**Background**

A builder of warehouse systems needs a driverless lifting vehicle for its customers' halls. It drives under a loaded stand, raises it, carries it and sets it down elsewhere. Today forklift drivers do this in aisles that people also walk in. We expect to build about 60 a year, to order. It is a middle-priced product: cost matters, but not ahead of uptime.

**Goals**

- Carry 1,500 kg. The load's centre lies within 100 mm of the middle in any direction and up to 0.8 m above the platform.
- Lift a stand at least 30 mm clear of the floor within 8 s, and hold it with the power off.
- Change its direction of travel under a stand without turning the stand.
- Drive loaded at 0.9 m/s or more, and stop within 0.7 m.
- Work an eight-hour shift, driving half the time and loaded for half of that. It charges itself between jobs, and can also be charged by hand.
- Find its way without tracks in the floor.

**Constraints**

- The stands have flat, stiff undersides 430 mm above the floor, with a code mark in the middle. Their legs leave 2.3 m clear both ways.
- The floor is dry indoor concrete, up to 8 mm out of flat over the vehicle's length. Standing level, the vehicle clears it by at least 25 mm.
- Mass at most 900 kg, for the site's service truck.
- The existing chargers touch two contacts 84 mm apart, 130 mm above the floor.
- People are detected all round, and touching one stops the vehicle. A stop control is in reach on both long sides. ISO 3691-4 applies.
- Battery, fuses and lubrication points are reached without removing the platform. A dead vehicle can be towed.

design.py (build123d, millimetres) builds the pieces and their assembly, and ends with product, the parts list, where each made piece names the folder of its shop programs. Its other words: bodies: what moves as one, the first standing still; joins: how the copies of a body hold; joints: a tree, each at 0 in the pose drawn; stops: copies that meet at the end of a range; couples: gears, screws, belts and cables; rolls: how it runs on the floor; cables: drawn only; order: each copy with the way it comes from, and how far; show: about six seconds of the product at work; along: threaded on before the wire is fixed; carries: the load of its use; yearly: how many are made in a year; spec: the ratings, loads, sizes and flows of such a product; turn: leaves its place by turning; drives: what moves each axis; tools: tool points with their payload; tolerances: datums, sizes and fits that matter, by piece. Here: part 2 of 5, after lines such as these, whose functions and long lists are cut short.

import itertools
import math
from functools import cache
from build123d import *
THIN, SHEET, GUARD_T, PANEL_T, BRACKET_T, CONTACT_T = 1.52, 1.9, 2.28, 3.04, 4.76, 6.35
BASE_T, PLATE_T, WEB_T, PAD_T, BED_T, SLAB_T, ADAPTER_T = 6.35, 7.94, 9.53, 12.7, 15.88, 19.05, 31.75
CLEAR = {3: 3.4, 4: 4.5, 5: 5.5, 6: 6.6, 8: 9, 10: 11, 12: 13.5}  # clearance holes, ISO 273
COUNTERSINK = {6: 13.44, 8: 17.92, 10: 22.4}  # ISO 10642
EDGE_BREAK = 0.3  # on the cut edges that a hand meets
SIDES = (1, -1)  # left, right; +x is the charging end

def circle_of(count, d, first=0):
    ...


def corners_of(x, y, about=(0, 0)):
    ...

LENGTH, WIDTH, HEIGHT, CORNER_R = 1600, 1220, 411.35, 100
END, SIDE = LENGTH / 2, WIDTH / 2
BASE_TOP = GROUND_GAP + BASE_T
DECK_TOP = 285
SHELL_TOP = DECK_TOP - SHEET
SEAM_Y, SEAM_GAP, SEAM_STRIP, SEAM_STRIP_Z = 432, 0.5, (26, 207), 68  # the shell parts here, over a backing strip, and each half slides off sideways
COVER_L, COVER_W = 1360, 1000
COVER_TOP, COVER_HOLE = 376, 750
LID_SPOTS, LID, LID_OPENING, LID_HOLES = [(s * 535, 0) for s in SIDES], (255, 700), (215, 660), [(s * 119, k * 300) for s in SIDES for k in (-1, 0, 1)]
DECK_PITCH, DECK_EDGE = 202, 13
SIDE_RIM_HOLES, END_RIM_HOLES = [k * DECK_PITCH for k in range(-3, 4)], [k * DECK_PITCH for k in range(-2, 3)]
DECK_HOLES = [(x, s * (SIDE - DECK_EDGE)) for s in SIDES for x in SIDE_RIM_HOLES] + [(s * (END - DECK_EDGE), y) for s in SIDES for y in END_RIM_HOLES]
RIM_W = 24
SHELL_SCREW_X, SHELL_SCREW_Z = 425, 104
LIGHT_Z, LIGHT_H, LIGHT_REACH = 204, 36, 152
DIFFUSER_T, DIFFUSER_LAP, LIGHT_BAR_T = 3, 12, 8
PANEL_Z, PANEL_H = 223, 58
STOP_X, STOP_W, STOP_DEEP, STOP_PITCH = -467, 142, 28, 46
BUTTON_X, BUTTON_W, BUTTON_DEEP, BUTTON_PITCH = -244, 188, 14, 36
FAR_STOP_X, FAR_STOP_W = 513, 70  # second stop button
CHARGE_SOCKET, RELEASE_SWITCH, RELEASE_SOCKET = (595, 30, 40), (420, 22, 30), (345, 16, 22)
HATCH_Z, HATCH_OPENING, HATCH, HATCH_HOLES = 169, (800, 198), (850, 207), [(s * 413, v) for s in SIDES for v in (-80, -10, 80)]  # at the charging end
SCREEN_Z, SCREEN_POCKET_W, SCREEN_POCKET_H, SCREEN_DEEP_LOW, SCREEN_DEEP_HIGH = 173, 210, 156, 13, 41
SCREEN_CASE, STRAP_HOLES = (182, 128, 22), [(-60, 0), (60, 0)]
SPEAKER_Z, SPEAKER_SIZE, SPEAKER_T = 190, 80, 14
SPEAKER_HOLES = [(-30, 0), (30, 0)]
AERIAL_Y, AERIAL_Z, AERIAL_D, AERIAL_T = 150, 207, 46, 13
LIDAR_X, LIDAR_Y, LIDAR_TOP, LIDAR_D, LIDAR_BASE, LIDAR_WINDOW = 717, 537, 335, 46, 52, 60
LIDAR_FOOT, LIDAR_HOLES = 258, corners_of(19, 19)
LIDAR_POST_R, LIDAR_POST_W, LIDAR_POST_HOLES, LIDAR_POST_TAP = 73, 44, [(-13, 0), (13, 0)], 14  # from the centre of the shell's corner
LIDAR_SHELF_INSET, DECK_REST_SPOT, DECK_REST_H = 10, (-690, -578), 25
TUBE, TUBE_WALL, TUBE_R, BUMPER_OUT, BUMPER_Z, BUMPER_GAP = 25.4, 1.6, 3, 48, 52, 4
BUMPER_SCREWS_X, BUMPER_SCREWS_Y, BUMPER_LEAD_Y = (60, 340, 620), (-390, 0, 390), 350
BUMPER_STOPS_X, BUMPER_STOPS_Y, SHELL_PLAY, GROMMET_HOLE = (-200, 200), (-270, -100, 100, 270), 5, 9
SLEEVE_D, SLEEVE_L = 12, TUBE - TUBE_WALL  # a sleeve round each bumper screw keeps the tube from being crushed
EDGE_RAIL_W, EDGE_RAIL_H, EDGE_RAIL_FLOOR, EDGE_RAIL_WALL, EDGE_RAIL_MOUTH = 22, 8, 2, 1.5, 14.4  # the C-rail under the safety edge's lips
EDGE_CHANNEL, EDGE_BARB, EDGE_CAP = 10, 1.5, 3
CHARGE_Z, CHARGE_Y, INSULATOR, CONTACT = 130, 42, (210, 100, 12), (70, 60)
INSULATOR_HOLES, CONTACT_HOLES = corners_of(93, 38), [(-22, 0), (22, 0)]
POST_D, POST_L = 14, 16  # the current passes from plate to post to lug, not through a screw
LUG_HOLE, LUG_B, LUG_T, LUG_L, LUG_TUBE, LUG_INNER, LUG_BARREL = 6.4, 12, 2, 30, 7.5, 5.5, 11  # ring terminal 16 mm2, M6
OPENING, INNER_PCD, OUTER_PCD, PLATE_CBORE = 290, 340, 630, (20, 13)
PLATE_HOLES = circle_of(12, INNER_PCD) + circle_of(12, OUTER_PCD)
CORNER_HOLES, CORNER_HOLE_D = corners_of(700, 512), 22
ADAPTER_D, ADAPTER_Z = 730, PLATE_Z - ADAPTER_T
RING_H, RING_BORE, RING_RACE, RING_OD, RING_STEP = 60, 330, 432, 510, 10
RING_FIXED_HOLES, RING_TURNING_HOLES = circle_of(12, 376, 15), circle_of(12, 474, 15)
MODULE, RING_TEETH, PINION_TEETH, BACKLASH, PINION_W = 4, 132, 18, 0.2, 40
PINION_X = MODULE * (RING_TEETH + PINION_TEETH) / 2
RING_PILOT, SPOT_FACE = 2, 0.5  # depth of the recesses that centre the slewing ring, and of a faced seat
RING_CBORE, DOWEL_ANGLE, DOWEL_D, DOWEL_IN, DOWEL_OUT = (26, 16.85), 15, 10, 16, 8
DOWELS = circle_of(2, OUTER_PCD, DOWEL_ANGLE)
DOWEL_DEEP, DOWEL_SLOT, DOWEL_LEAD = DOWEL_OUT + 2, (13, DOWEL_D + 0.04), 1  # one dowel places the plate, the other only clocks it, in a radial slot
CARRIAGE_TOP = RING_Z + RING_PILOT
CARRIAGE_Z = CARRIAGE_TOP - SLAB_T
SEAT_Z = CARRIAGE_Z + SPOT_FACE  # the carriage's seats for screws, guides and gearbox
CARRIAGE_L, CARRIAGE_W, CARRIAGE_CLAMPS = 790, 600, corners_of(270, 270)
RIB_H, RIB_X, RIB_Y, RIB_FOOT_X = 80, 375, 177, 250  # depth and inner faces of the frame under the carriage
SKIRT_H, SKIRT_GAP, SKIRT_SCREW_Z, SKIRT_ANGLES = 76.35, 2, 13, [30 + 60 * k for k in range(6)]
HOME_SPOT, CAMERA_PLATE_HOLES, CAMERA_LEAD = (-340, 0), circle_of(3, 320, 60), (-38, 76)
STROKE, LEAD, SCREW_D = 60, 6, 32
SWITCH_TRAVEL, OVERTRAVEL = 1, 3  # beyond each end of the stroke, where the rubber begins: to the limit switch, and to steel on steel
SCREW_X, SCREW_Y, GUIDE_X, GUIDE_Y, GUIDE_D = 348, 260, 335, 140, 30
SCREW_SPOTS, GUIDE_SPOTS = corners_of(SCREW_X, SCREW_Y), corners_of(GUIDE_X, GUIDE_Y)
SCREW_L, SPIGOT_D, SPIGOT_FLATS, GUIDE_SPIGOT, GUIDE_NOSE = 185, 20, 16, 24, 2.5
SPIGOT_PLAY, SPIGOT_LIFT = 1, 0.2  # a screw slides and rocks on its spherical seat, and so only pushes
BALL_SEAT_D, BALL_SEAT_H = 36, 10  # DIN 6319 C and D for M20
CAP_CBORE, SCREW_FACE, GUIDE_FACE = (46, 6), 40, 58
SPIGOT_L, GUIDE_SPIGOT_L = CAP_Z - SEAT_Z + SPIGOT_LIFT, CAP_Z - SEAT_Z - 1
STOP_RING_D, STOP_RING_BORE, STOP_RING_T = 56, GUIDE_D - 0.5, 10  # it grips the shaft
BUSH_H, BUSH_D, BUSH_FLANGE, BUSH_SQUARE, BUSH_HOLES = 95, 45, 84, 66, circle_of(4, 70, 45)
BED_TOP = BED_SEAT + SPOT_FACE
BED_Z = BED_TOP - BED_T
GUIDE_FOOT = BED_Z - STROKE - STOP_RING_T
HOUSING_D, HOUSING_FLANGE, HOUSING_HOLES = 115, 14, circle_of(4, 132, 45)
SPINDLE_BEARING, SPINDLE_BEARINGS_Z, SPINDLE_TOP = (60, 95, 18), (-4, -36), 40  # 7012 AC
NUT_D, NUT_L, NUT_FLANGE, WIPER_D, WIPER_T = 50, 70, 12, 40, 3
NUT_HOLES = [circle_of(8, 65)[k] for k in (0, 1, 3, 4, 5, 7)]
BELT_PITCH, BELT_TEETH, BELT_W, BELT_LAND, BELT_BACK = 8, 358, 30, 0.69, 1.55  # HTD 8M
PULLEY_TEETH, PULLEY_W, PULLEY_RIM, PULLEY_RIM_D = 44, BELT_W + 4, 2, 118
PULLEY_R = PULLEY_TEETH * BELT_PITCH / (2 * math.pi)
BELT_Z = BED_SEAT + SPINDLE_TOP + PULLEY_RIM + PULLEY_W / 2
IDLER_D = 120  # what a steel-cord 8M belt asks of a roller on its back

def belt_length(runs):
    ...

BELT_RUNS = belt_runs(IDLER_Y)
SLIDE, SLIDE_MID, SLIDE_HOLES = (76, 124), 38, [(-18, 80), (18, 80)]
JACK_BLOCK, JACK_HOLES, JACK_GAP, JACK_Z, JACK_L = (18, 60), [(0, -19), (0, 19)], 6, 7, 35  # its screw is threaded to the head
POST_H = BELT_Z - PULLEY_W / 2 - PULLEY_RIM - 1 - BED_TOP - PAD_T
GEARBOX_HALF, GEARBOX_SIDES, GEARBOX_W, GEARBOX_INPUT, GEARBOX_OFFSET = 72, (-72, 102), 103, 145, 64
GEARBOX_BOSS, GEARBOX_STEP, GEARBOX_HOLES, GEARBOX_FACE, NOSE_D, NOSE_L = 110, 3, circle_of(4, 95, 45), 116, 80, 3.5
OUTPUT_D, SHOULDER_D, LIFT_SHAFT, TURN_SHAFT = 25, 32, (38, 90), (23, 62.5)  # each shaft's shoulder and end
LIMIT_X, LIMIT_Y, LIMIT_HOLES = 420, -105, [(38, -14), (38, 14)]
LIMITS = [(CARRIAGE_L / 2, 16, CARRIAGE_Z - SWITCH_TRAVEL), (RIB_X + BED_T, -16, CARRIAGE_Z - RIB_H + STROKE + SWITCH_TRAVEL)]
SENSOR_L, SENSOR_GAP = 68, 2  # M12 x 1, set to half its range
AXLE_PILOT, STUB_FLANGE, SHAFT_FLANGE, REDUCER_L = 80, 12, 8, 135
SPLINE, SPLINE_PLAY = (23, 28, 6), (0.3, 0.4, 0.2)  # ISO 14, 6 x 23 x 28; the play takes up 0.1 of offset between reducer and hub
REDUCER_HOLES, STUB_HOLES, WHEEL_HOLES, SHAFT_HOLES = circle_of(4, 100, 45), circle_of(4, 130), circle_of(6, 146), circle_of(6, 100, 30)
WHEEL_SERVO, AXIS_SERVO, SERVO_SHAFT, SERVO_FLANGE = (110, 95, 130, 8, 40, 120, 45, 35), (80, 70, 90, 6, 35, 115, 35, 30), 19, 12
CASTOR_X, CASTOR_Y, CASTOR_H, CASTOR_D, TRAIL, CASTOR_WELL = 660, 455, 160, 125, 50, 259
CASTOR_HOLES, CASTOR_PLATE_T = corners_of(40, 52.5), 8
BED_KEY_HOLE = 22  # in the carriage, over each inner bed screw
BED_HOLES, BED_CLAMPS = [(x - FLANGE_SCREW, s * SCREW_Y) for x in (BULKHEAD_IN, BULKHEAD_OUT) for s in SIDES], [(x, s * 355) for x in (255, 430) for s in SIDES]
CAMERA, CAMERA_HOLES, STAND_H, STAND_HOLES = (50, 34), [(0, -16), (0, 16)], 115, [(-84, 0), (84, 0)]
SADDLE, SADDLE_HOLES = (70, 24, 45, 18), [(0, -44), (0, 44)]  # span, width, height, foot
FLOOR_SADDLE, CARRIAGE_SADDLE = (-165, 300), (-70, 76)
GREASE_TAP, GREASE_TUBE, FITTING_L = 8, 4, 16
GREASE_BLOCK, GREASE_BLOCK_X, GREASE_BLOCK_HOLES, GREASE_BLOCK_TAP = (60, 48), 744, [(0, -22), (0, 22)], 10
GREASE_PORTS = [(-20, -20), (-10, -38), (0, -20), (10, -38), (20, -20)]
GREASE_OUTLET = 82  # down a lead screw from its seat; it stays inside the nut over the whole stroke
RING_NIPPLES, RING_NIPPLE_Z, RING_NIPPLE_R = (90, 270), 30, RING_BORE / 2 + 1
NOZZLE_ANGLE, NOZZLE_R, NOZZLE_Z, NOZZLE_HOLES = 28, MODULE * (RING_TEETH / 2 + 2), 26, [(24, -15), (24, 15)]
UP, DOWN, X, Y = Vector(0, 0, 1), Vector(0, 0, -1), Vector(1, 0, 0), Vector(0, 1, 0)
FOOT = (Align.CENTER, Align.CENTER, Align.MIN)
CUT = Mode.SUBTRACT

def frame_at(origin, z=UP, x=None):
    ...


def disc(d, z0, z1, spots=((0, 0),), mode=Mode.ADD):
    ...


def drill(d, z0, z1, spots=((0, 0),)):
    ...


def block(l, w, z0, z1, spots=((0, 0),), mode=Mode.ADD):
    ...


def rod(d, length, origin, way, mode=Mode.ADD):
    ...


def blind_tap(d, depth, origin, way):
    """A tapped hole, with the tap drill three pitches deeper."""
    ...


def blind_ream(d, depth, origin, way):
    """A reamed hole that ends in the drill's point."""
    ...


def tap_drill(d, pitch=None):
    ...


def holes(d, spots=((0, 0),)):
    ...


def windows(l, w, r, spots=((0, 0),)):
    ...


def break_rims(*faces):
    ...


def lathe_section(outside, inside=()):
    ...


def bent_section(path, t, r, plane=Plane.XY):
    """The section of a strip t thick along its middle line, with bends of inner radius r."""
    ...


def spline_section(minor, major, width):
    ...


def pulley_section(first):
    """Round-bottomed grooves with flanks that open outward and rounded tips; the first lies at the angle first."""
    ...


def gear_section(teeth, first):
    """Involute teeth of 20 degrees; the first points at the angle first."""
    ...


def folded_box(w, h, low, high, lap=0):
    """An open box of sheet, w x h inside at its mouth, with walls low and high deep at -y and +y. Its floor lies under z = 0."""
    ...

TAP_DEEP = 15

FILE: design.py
@cache
def make_castor_plate():
    with BuildPart() as plate:
        with BuildSketch():
            RectangleRounded(110, 140, 12)
            holes(CLEAR[10], CASTOR_HOLES)
        extrude(amount=-CASTOR_PLATE_T)
        revolve(lathe_section([(50, -26, -21), (36, -21, -16), (100, -16, -CASTOR_PLATE_T)]), Axis.Z)
    return plate.part


@cache
def make_castor_fork():
    axle = CASTOR_D / 2 - CASTOR_H
    with BuildPart() as fork:
        revolve(lathe_section([(104, -32, -16.05)], [(50.4, -32, -20.95), (36.1, -20.95, -16.05)]), Axis.Z)
        with BuildSketch(Plane.XZ):
            Polygon((-50, -30), (-TRAIL - 24, axle), (-TRAIL + 22, axle - 9), (42, -30), align=None)
            with Locations((-TRAIL, axle)):
                Circle(25)
        extrude(amount=8, both=True)
        for s in SIDES:
            rod(20, 40, (-TRAIL, 0, axle), s * Y)
            rod(30, 4, (-TRAIL, s * 36.1, axle), s * Y)
    return fork.part


@cache
def make_castor_wheel():  # each of a pair turns by itself, so they roll round a swivel without scrubbing
    with BuildPart() as wheel:
        disc(CASTOR_D, 8.3, 42)
        fillet(wheel.edges().filter_by(GeomType.CIRCLE), 3)
        drill(90, 36, 42)
        drill(20.1, 0, 42)
    return wheel.part


# ================================================================ servos and gearboxes, bought
SERVO_KEY = (6, 12.3)  # DIN 6885 keyway: width, and reach from the axis
GRUB_Z, GRUB_L = 12, 8  # a set screw locks each input hub; the key reaches it through the housing


def servo_body(size, z0, z1):
    with BuildSketch(Plane.XY.offset(z0), mode=Mode.PRIVATE) as section:
        Rectangle(size[0], size[0])
        Circle(size[2] / 2 - size[3], mode=Mode.INTERSECT)
    extrude(section.sketch, amount=z1 - z0)


def servo_plugs(size):
    """Where the power and the encoder cable leave."""
    frame, *_, winding, brake, encoder = size
    return (frame / 2 + 16, 0, -winding + 15), (frame / 2 + 8, 0, -winding - brake - encoder / 2)


@cache
def make_servo_stator(size):
    frame, pilot, pcd, screw, _, winding, _, _ = size
    with BuildPart() as stator:
        with BuildSketch():
            RectangleRounded(frame, frame, 6)
            holes(CLEAR[screw], circle_of(4, pcd, 45))
        extrude(amount=-SERVO_FLANGE)
        disc(pilot - 0.05, 0, 3)
        servo_body(size, -winding, -SERVO_FLANGE)
        rod(22, 22, servo_plugs(size)[0], -X)
        drill(frame / 2 + 1, -winding + 14.9, -17.9)
        drill(SERVO_SHAFT + 0.1, -winding, 3)
    return stator.part


@cache
def make_servo_rotor(size):
    frame, *_, shaft, winding, brake, _ = size
    with BuildPart() as rotor:
        revolve(lathe_section([(8, -winding - brake - 15, -winding - brake + 5), (SERVO_SHAFT, -winding - brake + 5, -winding + 15),
                               (frame / 2, -winding + 15, -18), (SERVO_SHAFT, -18, shaft)]), Axis.Z)
        block(6, SERVO_KEY[0] - 0.04, 9, shaft - 3, [(SERVO_SHAFT / 2 - 0.5, 0)])  # its key, 6 x 6
    return rotor.part


@cache
def make_servo_brake(size):
    *_, winding, brake, _ = size
    with BuildPart() as part:
        servo_body(size, -winding - brake, -winding)
        drill(SERVO_SHAFT + 1, -winding - brake, -winding)
    return part.part


@cache
def make_servo_encoder(size):
    frame, *_, winding, brake, encoder = size
    with BuildPart() as cap:
        revolve(lathe_section([(frame - 12, -winding - brake - encoder, -winding - brake)]), Axis.Z)
        rod(16, 18, servo_plugs(size)[1], -X)
        drill(9, -winding - brake - 16, -winding - brake)
    return cap.part


@cache
def make_reducer_housing():
    frame, pilot, pcd, screw = WHEEL_SERVO[:4]
    with BuildPart() as housing:
        revolve(lathe_section([(115, -REDUCER_L + 30, 0), (AXLE_PILOT - 0.03, 0, 4)]), Axis.Z)
        with BuildSketch(Plane.XY.offset(-REDUCER_L)):
            RectangleRounded(frame, frame, 6)
        extrude(amount=30)
        for d, z0, z1 in ((35.1, -24, 4), (82, -74.1, -23.9), (17, -90, -74), (41, -REDUCER_L, -89.9), (pilot, -REDUCER_L, -REDUCER_L + 4)):
            drill(d, z0, z1)
        drill(10, -20, 0, REDUCER_HOLES)
        drill(screw, -REDUCER_L, -REDUCER_L + 18, circle_of(4, pcd, 45))
        rod(8, frame, (0, 0, GRUB_Z - REDUCER_L), X, CUT)
    return housing.part


@cache
def make_reducer_output():
    with BuildPart() as output:
        revolve(lathe_section([(81, -74, -24), (35, -24, 5), (SPLINE[0], 5, 55)]), Axis.Z)
        extrude(spline_section(*SPLINE).moved(Pos(0, 0, 5)), amount=49)
    return output.part


@cache
def make_reducer_input():
    with BuildPart() as sun:
        revolve(lathe_section([(40, -REDUCER_L + 6, -90), (16.9, -90, -74.5)]), Axis.Z)
        drill(SERVO_SHAFT + 0.02, -REDUCER_L, -REDUCER_L + WHEEL_SERVO[4] + 1)
        block(*SERVO_KEY[::-1], -REDUCER_L, -REDUCER_L + WHEEL_SERVO[4], [(-SERVO_KEY[1] / 2, 0)], CUT)
        rod(6, 21, (0, 0, GRUB_Z - REDUCER_L), X, CUT)
    return sun.part


GEARBOX_SERVO_AT = frame_at((GEARBOX_INPUT, GEARBOX_OFFSET, -GEARBOX_W / 2), -X, -Y)
OUTPUT_KEY = (8, 15.8)  # DIN 6885: key h9, hub's keyway JS9, since the torque reverses
CROWN_D, CROWN_Z = 112, (-65, -38)  # the hypoid wheel; its teeth and the helical stage are left out


@cache
def make_gearbox_housing():
    frame, pilot, pcd, screw = AXIS_SERVO[:4]
    mouth, (near, far) = GEARBOX_SERVO_AT.position, GEARBOX_SIDES
    with BuildPart() as housing:
        block(2 * GEARBOX_HALF, far - near, GEARBOX_STEP - GEARBOX_W, -GEARBOX_STEP, [(0, (near + far) / 2)])
        chamfer(housing.edges(), 5)
        revolve(lathe_section([(GEARBOX_BOSS, -GEARBOX_W, 0), (NOSE_D - 0.03, 0, NOSE_L)]), Axis.Z)
        rod(frame - 16, GEARBOX_INPUT - GEARBOX_HALF, mouth, -X)
        with BuildSketch(Plane(GEARBOX_SERVO_AT)):
            RectangleRounded(frame, frame, 6)
        extrude(amount=18)
        drill(OUTPUT_D + 0.1, 4 - GEARBOX_W, CROWN_Z[0])
        drill(SHOULDER_D + 0.1, CROWN_Z[1], NOSE_L)
        drill(CROWN_D + 3, CROWN_Z[0] - 0.1, CROWN_Z[1] + 0.1)
        for d, deep in ((pilot, 4), (37, 40.1), (14.1, GEARBOX_INPUT + 21)):
            rod(d, deep, mouth, -X, CUT)
        drill(8, -16, 0, GEARBOX_HOLES)
        for y, z in circle_of(4, pcd, 45):
            rod(screw, 15, mouth + (0, y, z), -X, CUT)
        rod(8, frame, mouth - X * GRUB_Z, Y, CUT)
    return housing.part


@cache
def make_gearbox_output(shoulder, end):
    with BuildPart() as output:
        revolve(lathe_section([(OUTPUT_D - 0.02, 5 - GEARBOX_W, CROWN_Z[0]), (CROWN_D, *CROWN_Z), (SHOULDER_D, CROWN_Z[1], shoulder), (OUTPUT_D - 0.02, shoulder, end)]), Axis.Z)
        block(7, OUTPUT_KEY[0], shoulder + 2, end - 2, [(OUTPUT_D / 2 - 0.5, 0)])  # its key, 8 x 7; the flanks bear in the hub
        drill(8, end - 19, end)
    return output.part


@cache
def make_gearbox_input():
    with BuildPart() as pinion:
        revolve(lathe_section([(36, 6, 40), (14, 40, GEARBOX_INPUT + 20)]), Axis.Z)
        drill(SERVO_SHAFT + 0.02, 0, AXIS_SERVO[4] + 1)
        block(*SERVO_KEY[::-1], 0, AXIS_SERVO[4], [(SERVO_KEY[1] / 2, 0)], CUT)
        rod(6, 19, (0, 0, GRUB_Z), -X, CUT)
    return pinion.part


# ================================================================ lift
SPINDLE_THREAD = (SPINDLE_BEARINGS_Z[1] - 13, SPINDLE_BEARINGS_Z[1] - 2)  # M60 x 2
OUTER_SEAT, INNER_SEAT = SPINDLE_BEARING[1] - 0.04, SPINDLE_BEARING[0] + 0.02  # N7, m5
SPINDLE_HOUSING = ([(HOUSING_D - 0.08, SPINDLE_BEARINGS_Z[1], 0), (150, 0, HOUSING_FLANGE)],
                   [(OUTER_SEAT, SPINDLE_BEARINGS_Z[1], SPINDLE_BEARINGS_Z[1] + SPINDLE_BEARING[2]), (86, SPINDLE_BEARINGS_Z[1] + SPINDLE_BEARING[2], SPINDLE_BEARINGS_Z[0]),
                    (OUTER_SEAT, SPINDLE_BEARINGS_Z[0], HOUSING_FLANGE)])
NUT_SPINDLE = ([(SPINDLE_BEARING[0], *SPINDLE_THREAD), (57, SPINDLE_THREAD[1], SPINDLE_THREAD[1] + 4), (INNER_SEAT, SPINDLE_THREAD[1] + 4, HOUSING_FLANGE),
                (70, HOUSING_FLANGE, HOUSING_FLANGE + 2), (84, HOUSING_FLANGE + 2, SPINDLE_TOP)], [(NUT_D, SPINDLE_THREAD[0], SPINDLE_TOP)])
IDLER_POST = [(40, 0, POST_H)], [(CLEAR[12], 0, POST_H)]
WIPERS_Z, SCREW_FOOT = (NUT_FLANGE - NUT_L, NUT_FLANGE - WIPER_T), -BALL_SEAT_H - SCREW_L
STOP_WASHER = [(72, 0, PAD_T + STOP_RING_T - OVERTRAVEL)], [(CLEAR[12], 0, PAD_T), (STOP_RING_D + 6, PAD_T, PAD_T + STOP_RING_T - OVERTRAVEL)]


@cache
def make_spindle_housing():
    with BuildPart() as housing:
        revolve(lathe_section(*SPINDLE_HOUSING), Axis.Z)
        drill(CLEAR[8], 0, HOUSING_FLANGE, HOUSING_HOLES)
    return housing.part


@cache
def make_nut_spindle():
    with BuildPart() as spindle:
        revolve(lathe_section(*NUT_SPINDLE), Axis.Z)
        for x, y in NUT_HOLES:
            blind_tap(8, TAP_DEEP, (x, y, SPINDLE_TOP), DOWN)
    return spindle.part


@cache
def make_nut_pulley():
    top = PULLEY_RIM + PULLEY_W
    with BuildPart() as pulley:
        disc(PULLEY_RIM_D, 0, PULLEY_RIM)
        extrude(pulley_section(0).moved(Pos(0, 0, PULLEY_RIM)), amount=PULLEY_W)
        drill(NUT_D, 0, top)
        drill(CLEAR[8], 0, top, NUT_HOLES)
    return pulley.part


@cache
def make_lead_nut():
    with BuildPart() as nut:
        revolve(lathe_section([(NUT_D - 0.04, NUT_FLANGE - NUT_L, 0), (80, 0, NUT_FLANGE)], [(SCREW_D, NUT_FLANGE - NUT_L, NUT_FLANGE)]), Axis.Z)
        block(80, 20, 0, NUT_FLANGE, [(0, s * 41) for s in SIDES], CUT)
        drill(CLEAR[8], 0, NUT_FLANGE, NUT_HOLES)
        for z in WIPERS_Z:
            drill(WIPER_D, z, z + WIPER_T)
    return nut.part


@cache
def make_lead_screw():  # its thread is left out
    with BuildPart() as screw:
        revolve(lathe_section([(SCREW_D, SCREW_FOOT, -BALL_SEAT_H), (SPIGOT_D - 0.1, -BALL_SEAT_H, SPIGOT_L)]), Axis.Z)
        block(SPIGOT_D, 10, -2, SPIGOT_L, [(0, s * (SPIGOT_FLATS / 2 + 4.95)) for s in SIDES], CUT)  # flats take the torque
        drill(10, SPIGOT_L - 25, SPIGOT_L)
        drill(6, SCREW_FOOT, SCREW_FOOT + GREASE_TAP)
        drill(tap_drill(6), SCREW_FOOT, 3 - GREASE_OUTLET)  # grease way
        rod(3, SCREW_D, (0, 0, -GREASE_OUTLET), X, CUT)
    return screw.part


BALL_R, BALL_BORE, BALL_H, CONE_BORE = 27, 21, 6.3, 23.2  # DIN 6319 for M20; the cone has 120 degrees
BALL_CENTRE = BALL_H - math.sqrt(BALL_R ** 2 - BALL_BORE ** 2 / 4)


@cache
def make_spherical_washer():
    with BuildPart() as washer:
        disc(BALL_SEAT_D, 0, BALL_SEAT_H)
        with Locations((0, 0, BALL_CENTRE)):
            Sphere(BALL_R, mode=Mode.INTERSECT)
        drill(BALL_BORE, 0, BALL_SEAT_H)
    return washer.part


@cache
def make_conical_seat():
    slope = math.radians(30)
    cone = [(d / 2, BALL_CENTRE + BALL_R / math.cos(slope) - d / 2 * math.tan(slope)) for d in (CONE_BORE, BALL_SEAT_D)]
    with BuildPart() as seat:
        with BuildSketch(Plane.XZ):
            Polygon(*cone, (BALL_SEAT_D / 2, BALL_SEAT_H), (CONE_BORE / 2, BALL_SEAT_H), align=None)
        revolve(axis=Axis.Z)
    return seat.part


@cache
def make_guide_shaft():
    foot = GUIDE_FOOT - SEAT_Z
    with BuildPart() as shaft:
        revolve(lathe_section([(GUIDE_D, foot, 0), (GUIDE_SPIGOT - 0.03, 0, GUIDE_SPIGOT_L)]), Axis.Z)
        with Locations((0, 0, GUIDE_SPIGOT_L)):  # its nose draws a loose bed into line
            Cone(GUIDE_SPIGOT / 2 - GUIDE_NOSE, GUIDE_SPIGOT / 2 - GUIDE_NOSE - foot + GUIDE_SPIGOT_L, GUIDE_SPIGOT_L - foot, rotation=(180, 0, 0), align=FOOT, mode=Mode.INTERSECT)
        drill(10, GUIDE_SPIGOT_L - 25, GUIDE_SPIGOT_L)
        drill(12, foot, foot + 25)
    return shaft.part


@cache
def make_guide_bush():  # the ball bush rocks half a degree each way in its housing; both are drawn as one
    with BuildPart() as bush:
        revolve(lathe_section([(BUSH_D - 0.02, -10, 0), (BUSH_FLANGE, 0, 10), (STOP_RING_D, 10, BUSH_H)], [(GUIDE_D + 0.04, -10, BUSH_H)]), Axis.Z)
        Box(BUSH_SQUARE, BUSH_SQUARE, 2 * BUSH_H, mode=Mode.INTERSECT)
        drill(CLEAR[6], 0, 10, BUSH_HOLES)
    return bush.part


@cache
def make_stop_ring():
    with BuildPart() as ring:
        disc(STOP_RING_D, 0, STOP_RING_T)
        drill(STOP_RING_BORE, 0, STOP_RING_T)
    return ring.part


@cache
def make_stop_washer():  # its rim meets the bed when the rubber in it has given way
    with BuildPart() as washer:
        revolve(lathe_section(*STOP_WASHER), Axis.Z)
    return washer.part


CAP_WASHER, PINION_WASHER = (42, WEB_T, 10), (44, PLATE_T, 8)  # diameter, thickness, screw


def end_washer(d, t, screw):
    with BuildPart() as washer:
        disc(d, 0, t)
        with Locations((0, 0, t)):
            CounterSinkHole(CLEAR[screw] / 2, COUNTERSINK[screw] / 2, counter_sink_angle=90)
    return washer.part


@cache
def make_cap_washer():
    return end_washer(*CAP_WASHER)


@cache
def make_pinion_washer():
    return end_washer(*PINION_WASHER)


@cache
def make_idler_slide():
    with BuildPart() as slide:
        with BuildSketch():
            with Locations((0, SLIDE_MID)):
                RectangleRounded(*SLIDE, 6)
            holes(12)
            with Locations(*SLIDE_HOLES):
                SlotOverall(21, CLEAR[8], mode=CUT)  # the belt is tensioned along these
        extrude(amount=PAD_T)
    return slide.part


@cache
def make_jack_block():  # its screw pushes the idler into the belt and keeps it there
    with BuildPart() as lug:
        with BuildSketch():
            RectangleRounded(*JACK_BLOCK, 3)
            holes(CLEAR[8], JACK_HOLES)
        extrude(amount=BED_T)
        rod(8, JACK_BLOCK[0], (-JACK_BLOCK[0] / 2, 0, JACK_Z), X, CUT)
    return lug.part


@cache
def make_idler_post():
    with BuildPart() as post:
        revolve(lathe_section(*IDLER_POST), Axis.Z)
    return post.part


IDLER_H = PULLEY_W + 2 * PULLEY_RIM + 2
IDLER_SLEEVE_L = IDLER_H + 2


@cache
def make_idler_sleeve():
    with BuildPart() as sleeve:
        revolve(lathe_section([(24, 0, 6), (32, 6, IDLER_H - 6), (24, IDLER_H - 6, IDLER_SLEEVE_L)], [(12.1, 0, IDLER_SLEEVE_L)]), Axis.Z)
    return sleeve.part


@cache
def make_idler_roller():
    z0, z1 = 1 + PULLEY_RIM, IDLER_H - 1 - PULLEY_RIM
    with BuildPart() as roller:
        revolve(lathe_section([(IDLER_D + 8, 1, z0), (IDLER_D, z0, z1), (IDLER_D + 8, z1, IDLER_H - 1)],
                              [(25, 1, 5.95), (32.1, 5.95, IDLER_H - 5.95), (25, IDLER_H - 5.95, IDLER_H - 1)]), Axis.Z)
    return roller.part


SET_SCREW_Z = LIFT_SHAFT[0] + 8
MOTOR_GROOVE = 180 + BELT_RUNS[2][2] - math.degrees((belt_length(BELT_RUNS[:3]) + BELT_RUNS[3][0]) % BELT_PITCH / PULLEY_R)  # where a tooth of the belt lies in the motor's pulley


@cache
def make_motor_pulley():
    z0, z1 = (BELT_Z - BED_Z + s * PULLEY_W / 2 for s in (-1, 1))
    with BuildPart() as pulley:
        revolve(lathe_section([(48, LIFT_SHAFT[0], z0 - PULLEY_RIM), (PULLEY_RIM_D, z0 - PULLEY_RIM, z0)]), Axis.Z)
        extrude(pulley_section(MOTOR_GROOVE).moved(Pos(0, 0, z0)), amount=PULLEY_W)
        disc(PULLEY_RIM_D, z1, z1 + PULLEY_RIM)
        drill(OUTPUT_D, 0, z1 + PULLEY_RIM)
        block(OUTPUT_KEY[1], OUTPUT_KEY[0], 0, z1 + PULLEY_RIM, [(OUTPUT_KEY[1] / 2, 0)], CUT)
        rod(6, 25, (0, 0, SET_SCREW_Z), -X, CUT)
    return pulley.part


def belt_point(along, out):
    at, way = Vector(SCREW_X + PULLEY_R, -SCREW_Y), Y
    along %= BELT_TEETH * BELT_PITCH
    for run, r, turn in BELT_RUNS:
        step = min(along, run)
        swept = math.copysign(min(math.degrees((along - step) / r), abs(turn)), turn)
        arm = UP.cross(way) * math.copysign(r, turn)
        at, way = at + way * step + arm - arm.rotate(Axis.Z, swept), way.rotate(Axis.Z, swept)
        along = max(along - run - r * math.radians(abs(turn)), 0)
    return at - UP.cross(way) * out


@cache
def make_belt():  # its round teeth are drawn straight-sided
    tooth = [(-2.6, 0), (-1.3, 3), (1.3, 3), (2.6, 0)]
    teeth = Wire.make_polygon([belt_point(k * BELT_PITCH + u, -BELT_LAND - deep) for k in range(BELT_TEETH) for u, deep in tooth])
    with BuildPart() as belt:
        with BuildLine() as back:
            along = 0
            for run, r, turn in BELT_RUNS:
                wrap = r * math.radians(abs(turn))
                Line(belt_point(along, BELT_BACK), belt_point(along + run, BELT_BACK))
                ThreePointArc(*[belt_point(along + run + f * wrap, BELT_BACK) for f in (0, 0.5, 1)])
                along += run + wrap
        extrude(Face(back.wire(), [teeth]).moved(Pos(0, 0, -BELT_W / 2)), amount=BELT_W, dir=UP)
    return belt.part


@cache
def make_limit_bracket():
    t = BRACKET_T
    with BuildPart() as bracket:
        extrude(bent_section([(52, t / 2), (t / 2, t / 2), (t / 2, LIMITS[0][2] - BED_TOP + 20)], t, t, Plane.XZ), amount=33, both=True)
        drill(CLEAR[6], 0, t, LIMIT_HOLES)
        with BuildSketch(Plane.YZ):
            with Locations(*[(y, z - BED_TOP) for _, y, z in LIMITS]):
                SlotOverall(22, 12.4, rotation=90)  # each switch is set in its slot
        extrude(amount=t, mode=CUT)
    return bracket.part


@cache
def make_proximity_switch():
    with BuildPart() as switch:
        revolve(lathe_section([(10, -SENSOR_L, -SENSOR_L + 8), (12, -SENSOR_L + 8, 0)]), Axis.Z)
    return switch.part


# ================================================================ carriage and turntable
RING_SEATS = (RING_RACE - 2 + 0.1, RING_OD + 0.1)  # for the inner ring in the carriage and the outer in the adapter
NOZZLE_BRACKET_AT = Rot(0, 0, NOZZLE_ANGLE) * Pos(NOZZLE_R, 0, CARRIAGE_TOP)
NOZZLE_SPOTS = [tuple((NOZZLE_BRACKET_AT * Pos(*p)).position)[:2] for p in NOZZLE_HOLES]


def carriage_blank():
    with BuildPart() as plate:
        with BuildSketch() as outline:
            Rectangle(CARRIAGE_L, CARRIAGE_W)
            windows(430, 140, 50, [(0, s * CARRIAGE_W / 2) for s in SIDES])
            fillet([v for v in outline.vertices() if abs(v.Y) > CARRIAGE_W / 2 - 1], 15)
            holes(OPENING)
            holes(12, RING_FIXED_HOLES + [HOME_SPOT])
            holes(GUIDE_SPIGOT, GUIDE_SPOTS)
            holes(6, CAMERA_PLATE_HOLES)
            holes(CLEAR[6], CARRIAGE_CLAMPS)
            holes(BED_KEY_HOLE, corners_of(*BED_HOLES[0]))
            holes(5, NOZZLE_SPOTS)
            with BuildSketch(mode=Mode.PRIVATE) as keyed:
                Circle((SPIGOT_D + SPIGOT_PLAY) / 2)
                Rectangle(2 * SPIGOT_D, SPIGOT_FLATS + SPIGOT_PLAY, mode=Mode.INTERSECT)
            with Locations(*SCREW_SPOTS):
                add(keyed.sketch, mode=CUT)
            with Locations((PINION_X, 0)):
                holes(NOSE_D)  # H7; it sets the gears' centres
                holes(CLEAR[8], GEARBOX_HOLES)
        extrude(amount=SLAB_T)
    return plate.part

@cache
def make_carriage():  # its seats are cut once the ribs are welded on
    with BuildPart() as plate:
        add(carriage_blank())
        drill(RING_SEATS[0], SLAB_T - RING_PILOT, SLAB_T)
        drill(CAP_CBORE[0], SLAB_T - CAP_CBORE[1], SLAB_T, SCREW_SPOTS + GUIDE_SPOTS)
        drill(SCREW_FACE, 0, SPOT_FACE, SCREW_SPOTS)
        drill(GUIDE_FACE, 0, SPOT_FACE, GUIDE_SPOTS)
        drill(GEARBOX_FACE, 0, SPOT_FACE, [(PINION_X, 0)])
    return plate.part


@cache
def make_carriage_rib():  # its feet are the lift's lower steel stop
    end, sole = RIB_X + BED_T, BED_TOP + OVERTRAVEL - CARRIAGE_Z
    with BuildPart() as rib:
        with BuildSketch():
            Rectangle(2 * end, RIB_H, align=(Align.CENTER, Align.MAX))
            with Locations(*[(s * RIB_FOOT_X, -RIB_H) for s in SIDES]):
                Polygon((-26, 0), (-16, sole + RIB_H), (16, sole + RIB_H), (26, 0), align=None)
            windows(36, 30, 10, [(x, 0) for x, y in RING_FIXED_HOLES if y > RIB_Y])  # room for the tap
        extrude(amount=BED_T)
    return rib.part


@cache
def make_end_rib():
    with BuildPart() as rib:
        with BuildSketch():
            Rectangle(2 * RIB_Y, RIB_H, align=(Align.CENTER, Align.MAX))
        extrude(amount=BED_T)
    return rib.part


@cache
def make_slewing_inner():
    top = RING_H - RING_STEP
    with BuildPart() as ring:
        revolve(lathe_section([(RING_RACE - 2, 0, 22), (RING_RACE + 8, 22, 38), (RING_RACE - 2, 38, top)], [(RING_BORE, 0, top)]), Axis.Z)
        drill(CLEAR[12], 0, top, RING_FIXED_HOLES)
        drill(20, top - 13, top, RING_FIXED_HOLES)
        for way in map(radial, RING_NIPPLES):  # seat, thread and way to the race
            for d, reach in ((12, RING_NIPPLE_R), (6, RING_NIPPLE_R + GREASE_TAP), (4, RING_OD / 2)):
                rod(d, reach, UP * RING_NIPPLE_Z, way, CUT)
    return ring.part


@cache
def make_slewing_outer():
    with BuildPart() as ring:
        extrude(gear_section(RING_TEETH, 180 / RING_TEETH).moved(Pos(0, 0, RING_STEP)), amount=PINION_W - 4, dir=UP)
        disc(RING_OD, RING_STEP, RING_H)
        drill(RING_RACE, RING_STEP, RING_H)
        drill(RING_RACE + 8.1, 21.95, 38.05)  # the race
        drill(12, RING_H - 24, RING_H, RING_TURNING_HOLES)
    return ring.part


PINION = [(MODULE * (PINION_TEETH + 2), 0, PINION_W)], [(OUTPUT_D, 0, PINION_W)]


@cache
def make_pinion():
    with BuildPart() as pinion:
        with BuildSketch() as teeth:
            add(gear_section(PINION_TEETH, 0))
            fillet([v for v in teeth.vertices() if math.hypot(v.X, v.Y) < MODULE * (PINION_TEETH / 2 - 1.2)], 1.9)  # as the hob leaves the root
        extrude(amount=PINION_W)
        revolve(lathe_section(*PINION), Axis.Z, mode=Mode.INTERSECT)
        block(OUTPUT_KEY[1], OUTPUT_KEY[0], 0, PINION_W, [(OUTPUT_KEY[1] / 2, 0)], CUT)  # DIN 6885 keyway
    return pinion.part


def radial(angle):
    return X.rotate(Axis.Z, angle)


@cache
def make_adapter():
    with BuildPart() as adapter:
        disc(ADAPTER_D, 0, ADAPTER_T)
        drill(OPENING, 0, ADAPTER_T)
        drill(12, 0, ADAPTER_T, PLATE_HOLES)
        drill(8, 0, ADAPTER_T, [HOME_SPOT])
        drill(CLEAR[12], 0, ADAPTER_T, RING_TURNING_HOLES)
        drill(RING_CBORE[0], ADAPTER_T - RING_CBORE[1], ADAPTER_T, RING_TURNING_HOLES)
        drill(RING_SEATS[1], 0, RING_PILOT)
        for x, y in DOWELS:
            blind_ream(DOWEL_D, DOWEL_IN, (x, y, ADAPTER_T), DOWN)  # H7
        for a in SKIRT_ANGLES:
            blind_tap(5, 12, radial(a) * (ADAPTER_D / 2) + UP * SKIRT_SCREW_Z, -radial(a))
    return adapter.part


SKIRT_TOP, SKIRT_D = ADAPTER_T - 2, ADAPTER_D + 0.6  # room for both coats


@cache
def make_skirt():  # guards the gear teeth
    with BuildPart() as skirt:
        with BuildSketch(Plane.XZ):
            with Locations((SKIRT_D / 2 + THIN / 2, SKIRT_TOP - SKIRT_H / 2)):
                Rectangle(THIN, SKIRT_H)
        revolve(axis=Axis.Z, revolution_arc=360 - math.degrees(2 * SKIRT_GAP / SKIRT_D))
        for a in SKIRT_ANGLES:
            rod(CLEAR[6], 4, radial(a) * (SKIRT_D / 2 - 1) + UP * SKIRT_SCREW_Z, radial(a), CUT)
    return skirt.part


@cache
def make_top_plate():
    with BuildPart() as plate:
        with BuildSketch():
            RectangleRounded(LENGTH, WIDTH, CORNER_R)
            holes(OPENING)
        extrude(amount=SLAB_T)
        chamfer(plate.edges().group_by(Axis.Z)[-1], 1)
        drill(CORNER_HOLE_D, 0, SLAB_T, CORNER_HOLES)
        drill(CLEAR[12], 0, SLAB_T, PLATE_HOLES)
        drill(PLATE_CBORE[0], SLAB_T - PLATE_CBORE[1], SLAB_T, PLATE_HOLES)
        under, top = plate.faces().sort_by().first, plate.faces().sort_by().last
        mouths = top.edges().filter_by(GeomType.CIRCLE).filter_by(lambda e: e.radius < CORNER_HOLE_D)
        chamfer([*mouths, *under.edges().filter_by(lambda e: e.length > math.pi * PLATE_CBORE[0])], EDGE_BREAK)
        blind_ream(DOWEL_D + 0.03, DOWEL_DEEP, (*DOWELS[0], 0), UP)
        with BuildSketch():
            with Locations(DOWELS[1]):
                SlotOverall(*DOWEL_SLOT, rotation=DOWEL_ANGLE)
        extrude(amount=DOWEL_DEEP, mode=CUT)
        chamfer([e for e in plate.edges().group_by(Axis.Z)[0] if any((e.center() - Vector(spot)).length < DOWEL_D for spot in DOWELS)], DOWEL_LEAD)
    return plate.part


@cache
def make_dowel():
    with BuildPart() as pin:
        revolve(lathe_section([(DOWEL_D, 0, DOWEL_IN + DOWEL_OUT)]), Axis.Z)
    return pin.part


@cache
def make_camera_plate():  # closes the opening against dirt and hands
    with BuildPart() as plate:
        with BuildSketch():
            Circle(OPENING / 2 + 26)
            holes(CLEAR[6], CAMERA_PLATE_HOLES)
            holes(CLEAR[4], CAMERA_HOLES)
            holes(GROMMET_HOLE, [CAMERA_LEAD])
            with Locations(CARRIAGE_SADDLE):
                holes(5, SADDLE_HOLES)
        extrude(amount=PANEL_T)
    return plate.part


@cache
def make_camera_stand():
    t = PANEL_T
    with BuildPart() as stand:
        path = [(-96, t / 2), (-64, t / 2), (-64, STAND_H + t / 2), (64, STAND_H + t / 2), (64, t / 2), (96, t / 2)]
        extrude(bent_section(path, t, t, Plane.XZ), amount=28, both=True)
        drill(CLEAR[6], 0, t, STAND_HOLES)
        drill(CLEAR[4], STAND_H, STAND_H + t, CAMERA_HOLES)
    return stand.part


CAMERA_PLUG = (0, -CAMERA[0] / 2 - 10, 18)


@cache
def make_camera():
    with BuildPart() as camera:
        with BuildSketch():
            RectangleRounded(CAMERA[0], CAMERA[0], 5)
        extrude(amount=CAMERA[1])
        disc(28, CAMERA[1], CAMERA[1] + 10)
        drill(22, CAMERA[1] + 7, CAMERA[1] + 10)
        rod(13, 10, CAMERA_PLUG, Y)
        drill(4, 0, 8, CAMERA_HOLES)
    return camera.part


# ================================================================ greasing
@cache
def make_grease_block():  # hangs under the fuse shelf; each hole takes a nipple in front and a line behind
    with BuildPart() as manifold:
        with BuildSketch():
            Rectangle(*GREASE_BLOCK, align=(Align.CENTER, Align.MAX))
            holes(6, GREASE_PORTS)
        extrude(amount=BED_T)
        for _, u in GREASE_BLOCK_HOLES:
            blind_tap(5, GREASE_BLOCK_TAP, (u, 0, BED_T / 2), -Y)
    return manifold.part


@cache
def make_nozzle_bracket():  # its fitting lays grease on the ring's teeth while the table turns
    t = BRACKET_T
    with BuildPart() as bracket:
        extrude(bent_section([(34, t / 2), (t / 2, t / 2), (t / 2, NOZZLE_Z + 10)], t, t, Plane.XZ), amount=23, both=True)
        drill(CLEAR[5], 0, t, NOZZLE_HOLES)
        rod(6, t, (0, 0, NOZZLE_Z), X, CUT)
    return bracket.part


GREASE_NIPPLE_D = 6  # thread, major diameter
GREASE_NIPPLE_DEEP = 5.5  # length of the thread
GREASE_NIPPLE_AF = 7  # hexagon, across flats
GREASE_NIPPLE_BODY = 3  # height of the hexagon
GREASE_NIPPLE_ANGLE = 0  # the head's lean from the thread's axis
GREASE_NIPPLE_Z = 3  # height at which the head's axis leaves the thread's
GREASE_NIPPLE_OUT = 0  # along the head's axis to its foot
GREASE_NIPPLE_HEAD = 6.5  # diameter of the head's bead, which the coupler grips


def make_grease_nipple_nipple():
    lean = math.radians(GREASE_NIPPLE_ANGLE)
    along = (math.sin(lean), 0, math.cos(lean))
    with BuildPart() as nipple:
        Cylinder(GREASE_NIPPLE_D / 2, GREASE_NIPPLE_DEEP, align=(Align.CENTER, Align.CENTER, Align.MAX))
        chamfer(nipple.edges().group_by(Axis.Z)[0], 0.6)
        with BuildSketch():
            RegularPolygon(GREASE_NIPPLE_AF / 2, 6, major_radius=False, rotation=30)  # a flat faces +x
        extrude(amount=GREASE_NIPPLE_BODY)
        with BuildSketch(Plane(origin=(0, 0, GREASE_NIPPLE_Z), x_dir=(along[2], 0, -along[0]), z_dir=(0, -1, 0))):  # half the head
            f = GREASE_NIPPLE_OUT
            Polygon((0, 0), (3, 0), (3, f), (2.45, f + 1.4), (2.45, f + 2.8), (GREASE_NIPPLE_HEAD / 2, f + 3.8), (GREASE_NIPPLE_HEAD / 2, f + 4.9), (1.6, f + 7.5), (0, f + 7.5), align=None)
        revolve(axis=Axis((0, 0, GREASE_NIPPLE_Z), along))
        with Locations(Plane(origin=(0, 0, GREASE_NIPPLE_Z), x_dir=(along[2], 0, -along[0]), z_dir=along).offset(GREASE_NIPPLE_OUT + 7.5)):
            Cylinder(1, 1, mode=Mode.SUBTRACT)
            with Locations((0, 0, -0.9)):
                Sphere(0.9)  # the ball that closes it
        with Locations((0, 0, -GREASE_NIPPLE_DEEP)):
            Cylinder(1.25, GREASE_NIPPLE_DEEP + GREASE_NIPPLE_Z, align=(Align.CENTER, Align.CENTER, Align.MIN), mode=Mode.SUBTRACT)
    return nipple.part


@cache
def make_grease_fitting():
    with BuildPart() as fitting:
        revolve(lathe_section([(6, -5, 0), (9, 0, FITTING_L)]), Axis.Z)
        with BuildSketch():
            RegularPolygon(5, 6, major_radius=False)
        extrude(amount=8)
        drill(2.5, -5, FITTING_L)
        drill(GREASE_TUBE, 4, FITTING_L)
    return fitting.part


# ================================================================ shell, deck and cover
BUMPER_SPOTS = [(e, spot) for e in SIDES for spot in [((e * x, -e * SIDE), -e * Y) for x in BUMPER_SCREWS_X] + [((e * END, e * y), e * X) for y in BUMPER_SCREWS_Y]
                + [((e * x, e * SIDE), e * Y) for x in BUMPER_SCREWS_X]]
CLINCH_HOLE = {5: 6.4, 6: 8.7}


def shell_half(openings, end_holes, end_windows=(), side_holes=()):
    """One end and one side of the shell with two rolled corners, as it lies at -x and -y."""
    x, y = END - SHEET / 2, SIDE - SHEET / 2
    with BuildPart() as half:
        extrude(bent_section([(-x, SEAM_Y), (-x, -y), (x, -y), (x, -SEAM_Y - SEAM_GAP)], SHEET, CORNER_R - SHEET, Plane.XY.offset(BASE_TOP)), amount=SHELL_TOP - BASE_TOP, dir=UP)
        block(2 * LIGHT_REACH, 2 * LIGHT_REACH, LIGHT_Z - LIGHT_H / 2, LIGHT_Z + LIGHT_H / 2, [(s * END, -SIDE) for s in SIDES], CUT)
        with BuildSketch(Plane.XZ.offset(SIDE - SHEET)):
            for u, z, w, h in openings:
                with Locations((u, z)):
                    Rectangle(w, h)
            with Locations(*[(s * SHELL_SCREW_X, SHELL_SCREW_Z) for s in SIDES]):
                Circle(CLEAR[8] / 2)
            for d, u, z in side_holes:
                with Locations((u, z)):
                    Circle(d / 2)
        extrude(amount=SHEET, mode=CUT)
        for d, u, z in [*end_holes, (GROMMET_HOLE, BUMPER_LEAD_Y, BUMPER_Z)]:
            rod(d, SHEET, (-END, u, z), X, CUT)
        for w, h, z in end_windows:
            with BuildSketch(Plane.YZ.offset(-END)):
                with Locations((0, z)):
                    RectangleRounded(w, h, 10)
            extrude(amount=SHEET, mode=CUT)
        for _, (spot, way) in BUMPER_SPOTS:
            rod(CLINCH_HOLE[6], SHEET, (*spot, BUMPER_Z), -way, CUT)
    return half.part


def deburred_shell(blank):
    """Each half is handled when it slides off, so its rim and its openings are broken on both sides, by hand, before coating."""
    with BuildPart() as half:
        add(blank)
        skins = [f for f in half.faces() if f.area > SHEET * LENGTH and abs(f.normal_at().Z) < 0.5]
        edges = [e for f in skins for e in f.edges() if not e.is_closed]
        chamfer([e for e in edges if edges.count(e) == 1], EDGE_BREAK)
    return half.part


def control_shell_blank():
    return shell_half([(STOP_X, PANEL_Z, STOP_W, PANEL_H), (BUTTON_X, PANEL_Z, BUTTON_W, PANEL_H), (0, SCREEN_Z, SCREEN_POCKET_W, SCREEN_POCKET_H)],
                      [(16.5, s * AERIAL_Y, AERIAL_Z) for s in SIDES] + [(14, 0, SPEAKER_Z)] + [(CLEAR[4], u, SPEAKER_Z) for u, _ in SPEAKER_HOLES])


def charging_shell_blank():
    return shell_half([(-FAR_STOP_X, PANEL_Z, FAR_STOP_W, PANEL_H)], [(CLINCH_HOLE[5], u, HATCH_Z + v) for u, v in HATCH_HOLES], [(*HATCH_OPENING, HATCH_Z)],
                      [(d + 0.4, -x, PANEL_Z) for x, d, _ in (CHARGE_SOCKET, RELEASE_SWITCH, RELEASE_SOCKET)])


@cache
def make_control_shell():
    return deburred_shell(control_shell_blank())


@cache
def make_charging_shell():
    return deburred_shell(charging_shell_blank())


@cache
def make_seam_strip():  # welded inside one half; the other half slides over it
    with BuildPart() as strip:
        with BuildSketch():
            RectangleRounded(*SEAM_STRIP, 5, align=(Align.CENTER, Align.MIN))
        extrude(amount=SHEET)
    return strip.part


def hatch_blank():
    with BuildPart() as hatch:
        with BuildSketch():
            RectangleRounded(*HATCH, 8)
            holes(CLEAR[6], HATCH_HOLES)
            holes(CLINCH_HOLE[5], [(u, CHARGE_Z - HATCH_Z + v) for u, v in INSULATOR_HOLES])
            windows(150, 76, 3, [(0, CHARGE_Z - HATCH_Z)])
        extrude(amount=SHEET)
    return hatch.part


@cache
def make_hatch():  # breaker and fuses lie behind it, and the battery slides out; it carries the charging plates
    with BuildPart() as hatch:
        add(hatch_blank())
        break_rims(hatch.faces().sort_by().first, hatch.faces().sort_by().last)
    return hatch.part


@cache
def make_stop_pocket():
    with BuildPart() as pocket:
        add(folded_box(STOP_W, PANEL_H, STOP_DEEP - SHEET, STOP_DEEP - SHEET))
        drill(22.5, -SHEET, 0, [(k * STOP_PITCH, 0) for k in (-1, 0, 1)])  # IEC 60947-5-1 panel hole
    return pocket.part


@cache
def make_far_stop_pocket():
    with BuildPart() as pocket:
        add(folded_box(FAR_STOP_W, PANEL_H, STOP_DEEP - SHEET, STOP_DEEP - SHEET))
        drill(22.5, -SHEET, 0)
    return pocket.part


BUTTON_SPOTS = [(k * BUTTON_PITCH, 0) for k in range(-2, 3)]


@cache
def make_button_pocket():
    with BuildPart() as pocket:
        add(folded_box(BUTTON_W, PANEL_H, BUTTON_DEEP - SHEET, BUTTON_DEEP - SHEET))
        drill(19.3, -SHEET, 0, BUTTON_SPOTS)
    return pocket.part


@cache
def make_screen_pocket():
    with BuildPart() as pocket:
        add(folded_box(SCREEN_POCKET_W, SCREEN_POCKET_H, SCREEN_DEEP_LOW - SHEET, SCREEN_DEEP_HIGH - SHEET))
        block(SCREEN_CASE[0] + 1, SCREEN_CASE[1] + 1, -SHEET, 0, mode=CUT)
    return pocket.part


@cache
def make_rim_strip(length, spots):
    with BuildPart() as strip:
        with BuildSketch():
            with Locations((0, SHEET + RIM_W / 2 - DECK_EDGE)):
                Rectangle(length, RIM_W)
            holes(4, [(x, 0) for x in spots])
        extrude(amount=BRACKET_T)
    return strip.part


def make_side_rim():
    return make_rim_strip(1280, tuple(SIDE_RIM_HOLES))


def make_end_rim():
    return make_rim_strip(2 * SEAM_Y - 8, tuple(END_RIM_HOLES))


LIDARS_AT = [Location((s * LIDAR_X, s * LIDAR_Y, LIDAR_FOOT), 135 + 90 * s) for s in (-1, 1)]
LIDAR_POSTS_AT = [turn * Pos(CORNER_R - END, CORNER_R - SIDE) * Rot(0, 0, 135) * Pos(0, LIDAR_POST_R) for turn in (Rot(0, 0, 0), Rot(0, 0, 180))]


@cache
def make_lidar_shelf():
    with BuildPart() as shelf:
        with BuildSketch():
            RectangleRounded(LENGTH - 2 * LIDAR_SHELF_INSET, WIDTH - 2 * LIDAR_SHELF_INSET, CORNER_R - LIDAR_SHELF_INSET)
            Polygon((-END, -SIDE), (-660, -SIDE), (-660, -525), (-705, -480), (-END, -480), align=None, mode=Mode.INTERSECT)
            holes(CLEAR[4], [tuple((LIDARS_AT[0] * Pos(*p)).position)[:2] for p in LIDAR_HOLES])
            holes(CLEAR[5], [tuple((LIDAR_POSTS_AT[0] * Pos(*p)).position)[:2] for p in LIDAR_POST_HOLES])
            holes(6, [DECK_REST_SPOT])  # a buffer here carries the deck while this half of the shell is off
        extrude(amount=BRACKET_T)
    return shelf.part


def deck_blank():
    with BuildPart() as deck:
        with BuildSketch():
            RectangleRounded(LENGTH, WIDTH, CORNER_R)
            windows(COVER_L - 16, COVER_W - 16, 10)
            holes(CLEAR[4], DECK_HOLES)
            with Locations(*[(s * LIDAR_X, s * LIDAR_Y) for s in SIDES]):
                RectangleRounded(LIDAR_WINDOW, LIDAR_WINDOW, 3, rotation=45, mode=CUT)
        extrude(amount=SHEET)
    return deck.part


@cache
def make_deck():
    with BuildPart() as deck:
        add(deck_blank())
        chamfer(deck.faces().sort_by().last.outer_wire().edges(), EDGE_BREAK)
    return deck.part


@cache
def make_upper_cover():
    deep = COVER_TOP - SHEET - DECK_TOP
    with BuildPart() as cover:
        add(folded_box(COVER_L - 2 * SHEET, COVER_W - 2 * SHEET, deep, deep, SHEET))
        with BuildSketch():
            Circle(COVER_HOLE / 2)
            with Locations(*LID_SPOTS):
                RectangleRounded(*LID_OPENING, 10)
                with Locations(*LID_HOLES):
                    Circle(CLINCH_HOLE[5] / 2)
        extrude(amount=-SHEET, mode=CUT)
    return cover.part


@cache
def make_service_lid():  # one over the power parts, one over the belt drive and the controllers' plugs
    with BuildPart() as lid:
        with BuildSketch():
            RectangleRounded(*LID, 8)
            holes(CLEAR[6], LID_HOLES)
        extrude(amount=THIN)
    return lid.part


def round_corner(inset, t, reach):
    """The section of a strip that lines the shell's corner at +x, +y, inset from its outside."""
    x, y = END - inset - t / 2, SIDE - inset - t / 2
    return bent_section([(x, SIDE - reach), (x, y), (END - reach, y)], t, CORNER_R - inset - t)


@cache
def make_diffuser():
    with BuildPart() as diffuser:
        extrude(round_corner(SHEET, DIFFUSER_T, LIGHT_REACH + DIFFUSER_LAP), amount=LIGHT_H / 2 + DIFFUSER_LAP, both=True)
    return diffuser.part


@cache
def make_light_bar():
    with BuildPart() as bar:
        extrude(round_corner(SHEET + DIFFUSER_T, LIGHT_BAR_T, LIGHT_REACH), amount=LIGHT_H / 2, both=True)
    return bar.part


def bumper_path(out):
    with BuildLine(mode=Mode.PRIVATE) as path:
        FilletPolyline((BUMPER_GAP / 2, -SIDE - out), (END + out, -SIDE - out), (END + out, SIDE + out), (BUMPER_GAP / 2, SIDE + out), radius=CORNER_R + out)
    return path.wire()


@cache
def make_bumper_carrier():
    with BuildPart() as tube:
        with BuildSketch(Plane.YZ.offset(BUMPER_GAP / 2)):
            with Locations((-SIDE - TUBE / 2, 0)):
                RectangleRounded(TUBE, TUBE, TUBE_R)
                RectangleRounded(TUBE - 2 * TUBE_WALL, TUBE - 2 * TUBE_WALL, TUBE_R - TUBE_WALL, mode=CUT)
        sweep(path=bumper_path(TUBE / 2))
        for d, deep, spot, way in CARRIER_HOLES:
            rod(d, deep, Vector(spot) + way * TUBE, -way, CUT)
    return tube.part


# Each screw clamps rail, sleeve and the tube's inner wall to the shell, with play for the bends
EDGE_RAIL_HOLES = [(8, *spot) for e, spot in BUMPER_SPOTS if e > 0] + [(GROMMET_HOLE, (END, -BUMPER_LEAD_Y), X)]
CARRIER_HOLES = [(d, TUBE, *spot) for d, *spot in EDGE_RAIL_HOLES] + [(SLEEVE_D + 2, TUBE / 2, *spot) for _, *spot in EDGE_RAIL_HOLES[:-1]]
EDGE_PLANE = Plane((BUMPER_GAP / 2, -SIDE - TUBE, 0), -Y, -X)  # x outward from the carrier, y up
EDGE_LIP = EDGE_RAIL_H - EDGE_RAIL_WALL


def both_halves(points):
    return points + [(x, -y) for x, y in points[::-1]]


EDGE_RAIL_SECTION = both_halves([(0, EDGE_RAIL_W / 2), (EDGE_RAIL_H, EDGE_RAIL_W / 2), (EDGE_RAIL_H, EDGE_RAIL_MOUTH / 2), (EDGE_LIP, EDGE_RAIL_MOUTH / 2),
                                 (EDGE_LIP, EDGE_RAIL_W / 2 - EDGE_RAIL_WALL), (EDGE_RAIL_FLOOR, EDGE_RAIL_W / 2 - EDGE_RAIL_WALL)])


@cache
def make_edge_rail():
    with BuildPart() as rail:
        with BuildSketch(EDGE_PLANE):
            Polygon(*EDGE_RAIL_SECTION[::-1], align=None)
        sweep(path=bumper_path(TUBE))
        for d, spot, way in EDGE_RAIL_HOLES:
            rod(d, EDGE_RAIL_FLOOR, Vector(spot) + way * TUBE, way, CUT)
    return rail.part


@cache
def make_safety_edge():
    deep, neck, tip = BUMPER_OUT - TUBE, EDGE_RAIL_MOUTH / 2, EDGE_RAIL_FLOOR + 1.6
    # Two barbed legs clip into the rail, with room between them for the screws' heads and the lead
    foot = both_halves([(0, EDGE_RAIL_W / 2), (EDGE_RAIL_H, EDGE_RAIL_W / 2), (EDGE_RAIL_H, neck), (EDGE_LIP, neck), (EDGE_LIP, neck + EDGE_BARB),
                        (tip, neck - 0.5), (tip, EDGE_CHANNEL / 2), (EDGE_RAIL_H + 1, EDGE_CHANNEL / 2)])
    with BuildSketch(EDGE_PLANE) as chamber:  # it switches when pressed
        with Locations((deep - 7, 0)):
            RectangleRounded(9, 16, 4)
    with BuildPart() as edge:
        with BuildSketch(EDGE_PLANE) as section:
            Rectangle(deep, TUBE, align=(Align.MIN, Align.CENTER))
            fillet(section.vertices().group_by(Axis.X)[-1], 9)
            Polygon(*foot[::-1], align=None, mode=CUT)
            add(chamber.sketch_local, mode=CUT)
        sweep(path=bumper_path(TUBE))
        for end in (chamber.sketch, chamber.sketch.mirror(Plane.XZ)):  # end caps
            extrude(end, amount=EDGE_CAP, dir=X)
    return edge.part


@cache
def make_grommet(length):
    with BuildPart() as grommet:
        disc(GROMMET_HOLE + 0.2, -length, 0)
        disc(GROMMET_HOLE + 3, 0, 1.5)
        drill(6.2, -length, 1.5)
    return grommet.part


@cache
def make_charge_insulator():
    with BuildPart() as plate:
        with BuildSketch():
            RectangleRounded(*INSULATOR[:2], 8)
            holes(CLEAR[5], INSULATOR_HOLES)
            holes(CLEAR[6], [(s * CHARGE_Y + u, v) for s in SIDES for u, v in CONTACT_HOLES])
            holes(POST_D + 1, [(s * CHARGE_Y, 0) for s in SIDES])
        extrude(amount=INSULATOR[2])
    return plate.part


@cache
def make_charge_contact():
    with BuildPart() as contact:
        with BuildSketch():
            RectangleRounded(*CONTACT, 5)
        extrude(amount=CONTACT_T)
        with Locations(*[(u, v, CONTACT_T) for u, v in CONTACT_HOLES + [(0, 0)]]):
            CounterSinkHole(CLEAR[6] / 2, COUNTERSINK[6] / 2, counter_sink_angle=90)
    return contact.part


@cache
def make_cable_lug():
    end = LUG_L - LUG_B / 2
    with BuildPart() as lug:
        with BuildSketch():
            Circle(LUG_B / 2)
            with Locations((LUG_B / 4, 0)):
                Rectangle(LUG_B / 2 + 0.2, LUG_B)
            Circle(LUG_HOLE / 2, mode=Mode.SUBTRACT)
        extrude(amount=LUG_T)
        with BuildSketch(Plane.YZ.offset(LUG_B / 2)):  # the flat palm opens into the tube
            with Locations((0, LUG_T / 2)):
                RectangleRounded(LUG_B, LUG_T, 0.2 * LUG_T)
        with BuildSketch(Plane.YZ.offset(end - LUG_BARREL)):
            with Locations((0, LUG_TUBE / 2)):
                RectangleRounded(LUG_TUBE, LUG_TUBE, LUG_TUBE / 2 - 0.02)  # as good as round
        loft()
        with BuildSketch(Plane.YZ.offset(end - LUG_BARREL)):
            with Locations((0, LUG_TUBE / 2)):
                Circle(LUG_TUBE / 2)
        extrude(amount=LUG_BARREL)
        with BuildSketch(Plane.YZ.offset(end)):
            with Locations((0, LUG_TUBE / 2)):
                Circle(LUG_INNER / 2)
        extrude(amount=-LUG_BARREL, mode=Mode.SUBTRACT)
        with Locations((end - LUG_BARREL + 1.3, 0, LUG_TUBE)):
            Cylinder(0.8, LUG_TUBE, mode=Mode.SUBTRACT)  # to see that the wire is home
    return lug.part


# ================================================================ controls and sensors in the shell, bought
SWITCH_L = 40


@cache
def make_switch_body(thread, collar_d, collar_h):
    with BuildPart() as body:
        revolve(lathe_section([(thread - 3, -SWITCH_L, -14), (thread, -14, 0), (collar_d, 0, collar_h)]), Axis.Z)
        drill(12, -4, collar_h)
    return body.part


@cache
def make_release_switch():
    _, thread, collar = RELEASE_SWITCH
    with BuildPart() as switch:
        revolve(lathe_section([(thread - 3, -SWITCH_L, -14), (thread, -14, 0), (collar, 0, 6), (18, 6, 12)]), Axis.Z)
        block(2, 9, 0, 12, mode=CUT)
    return switch.part
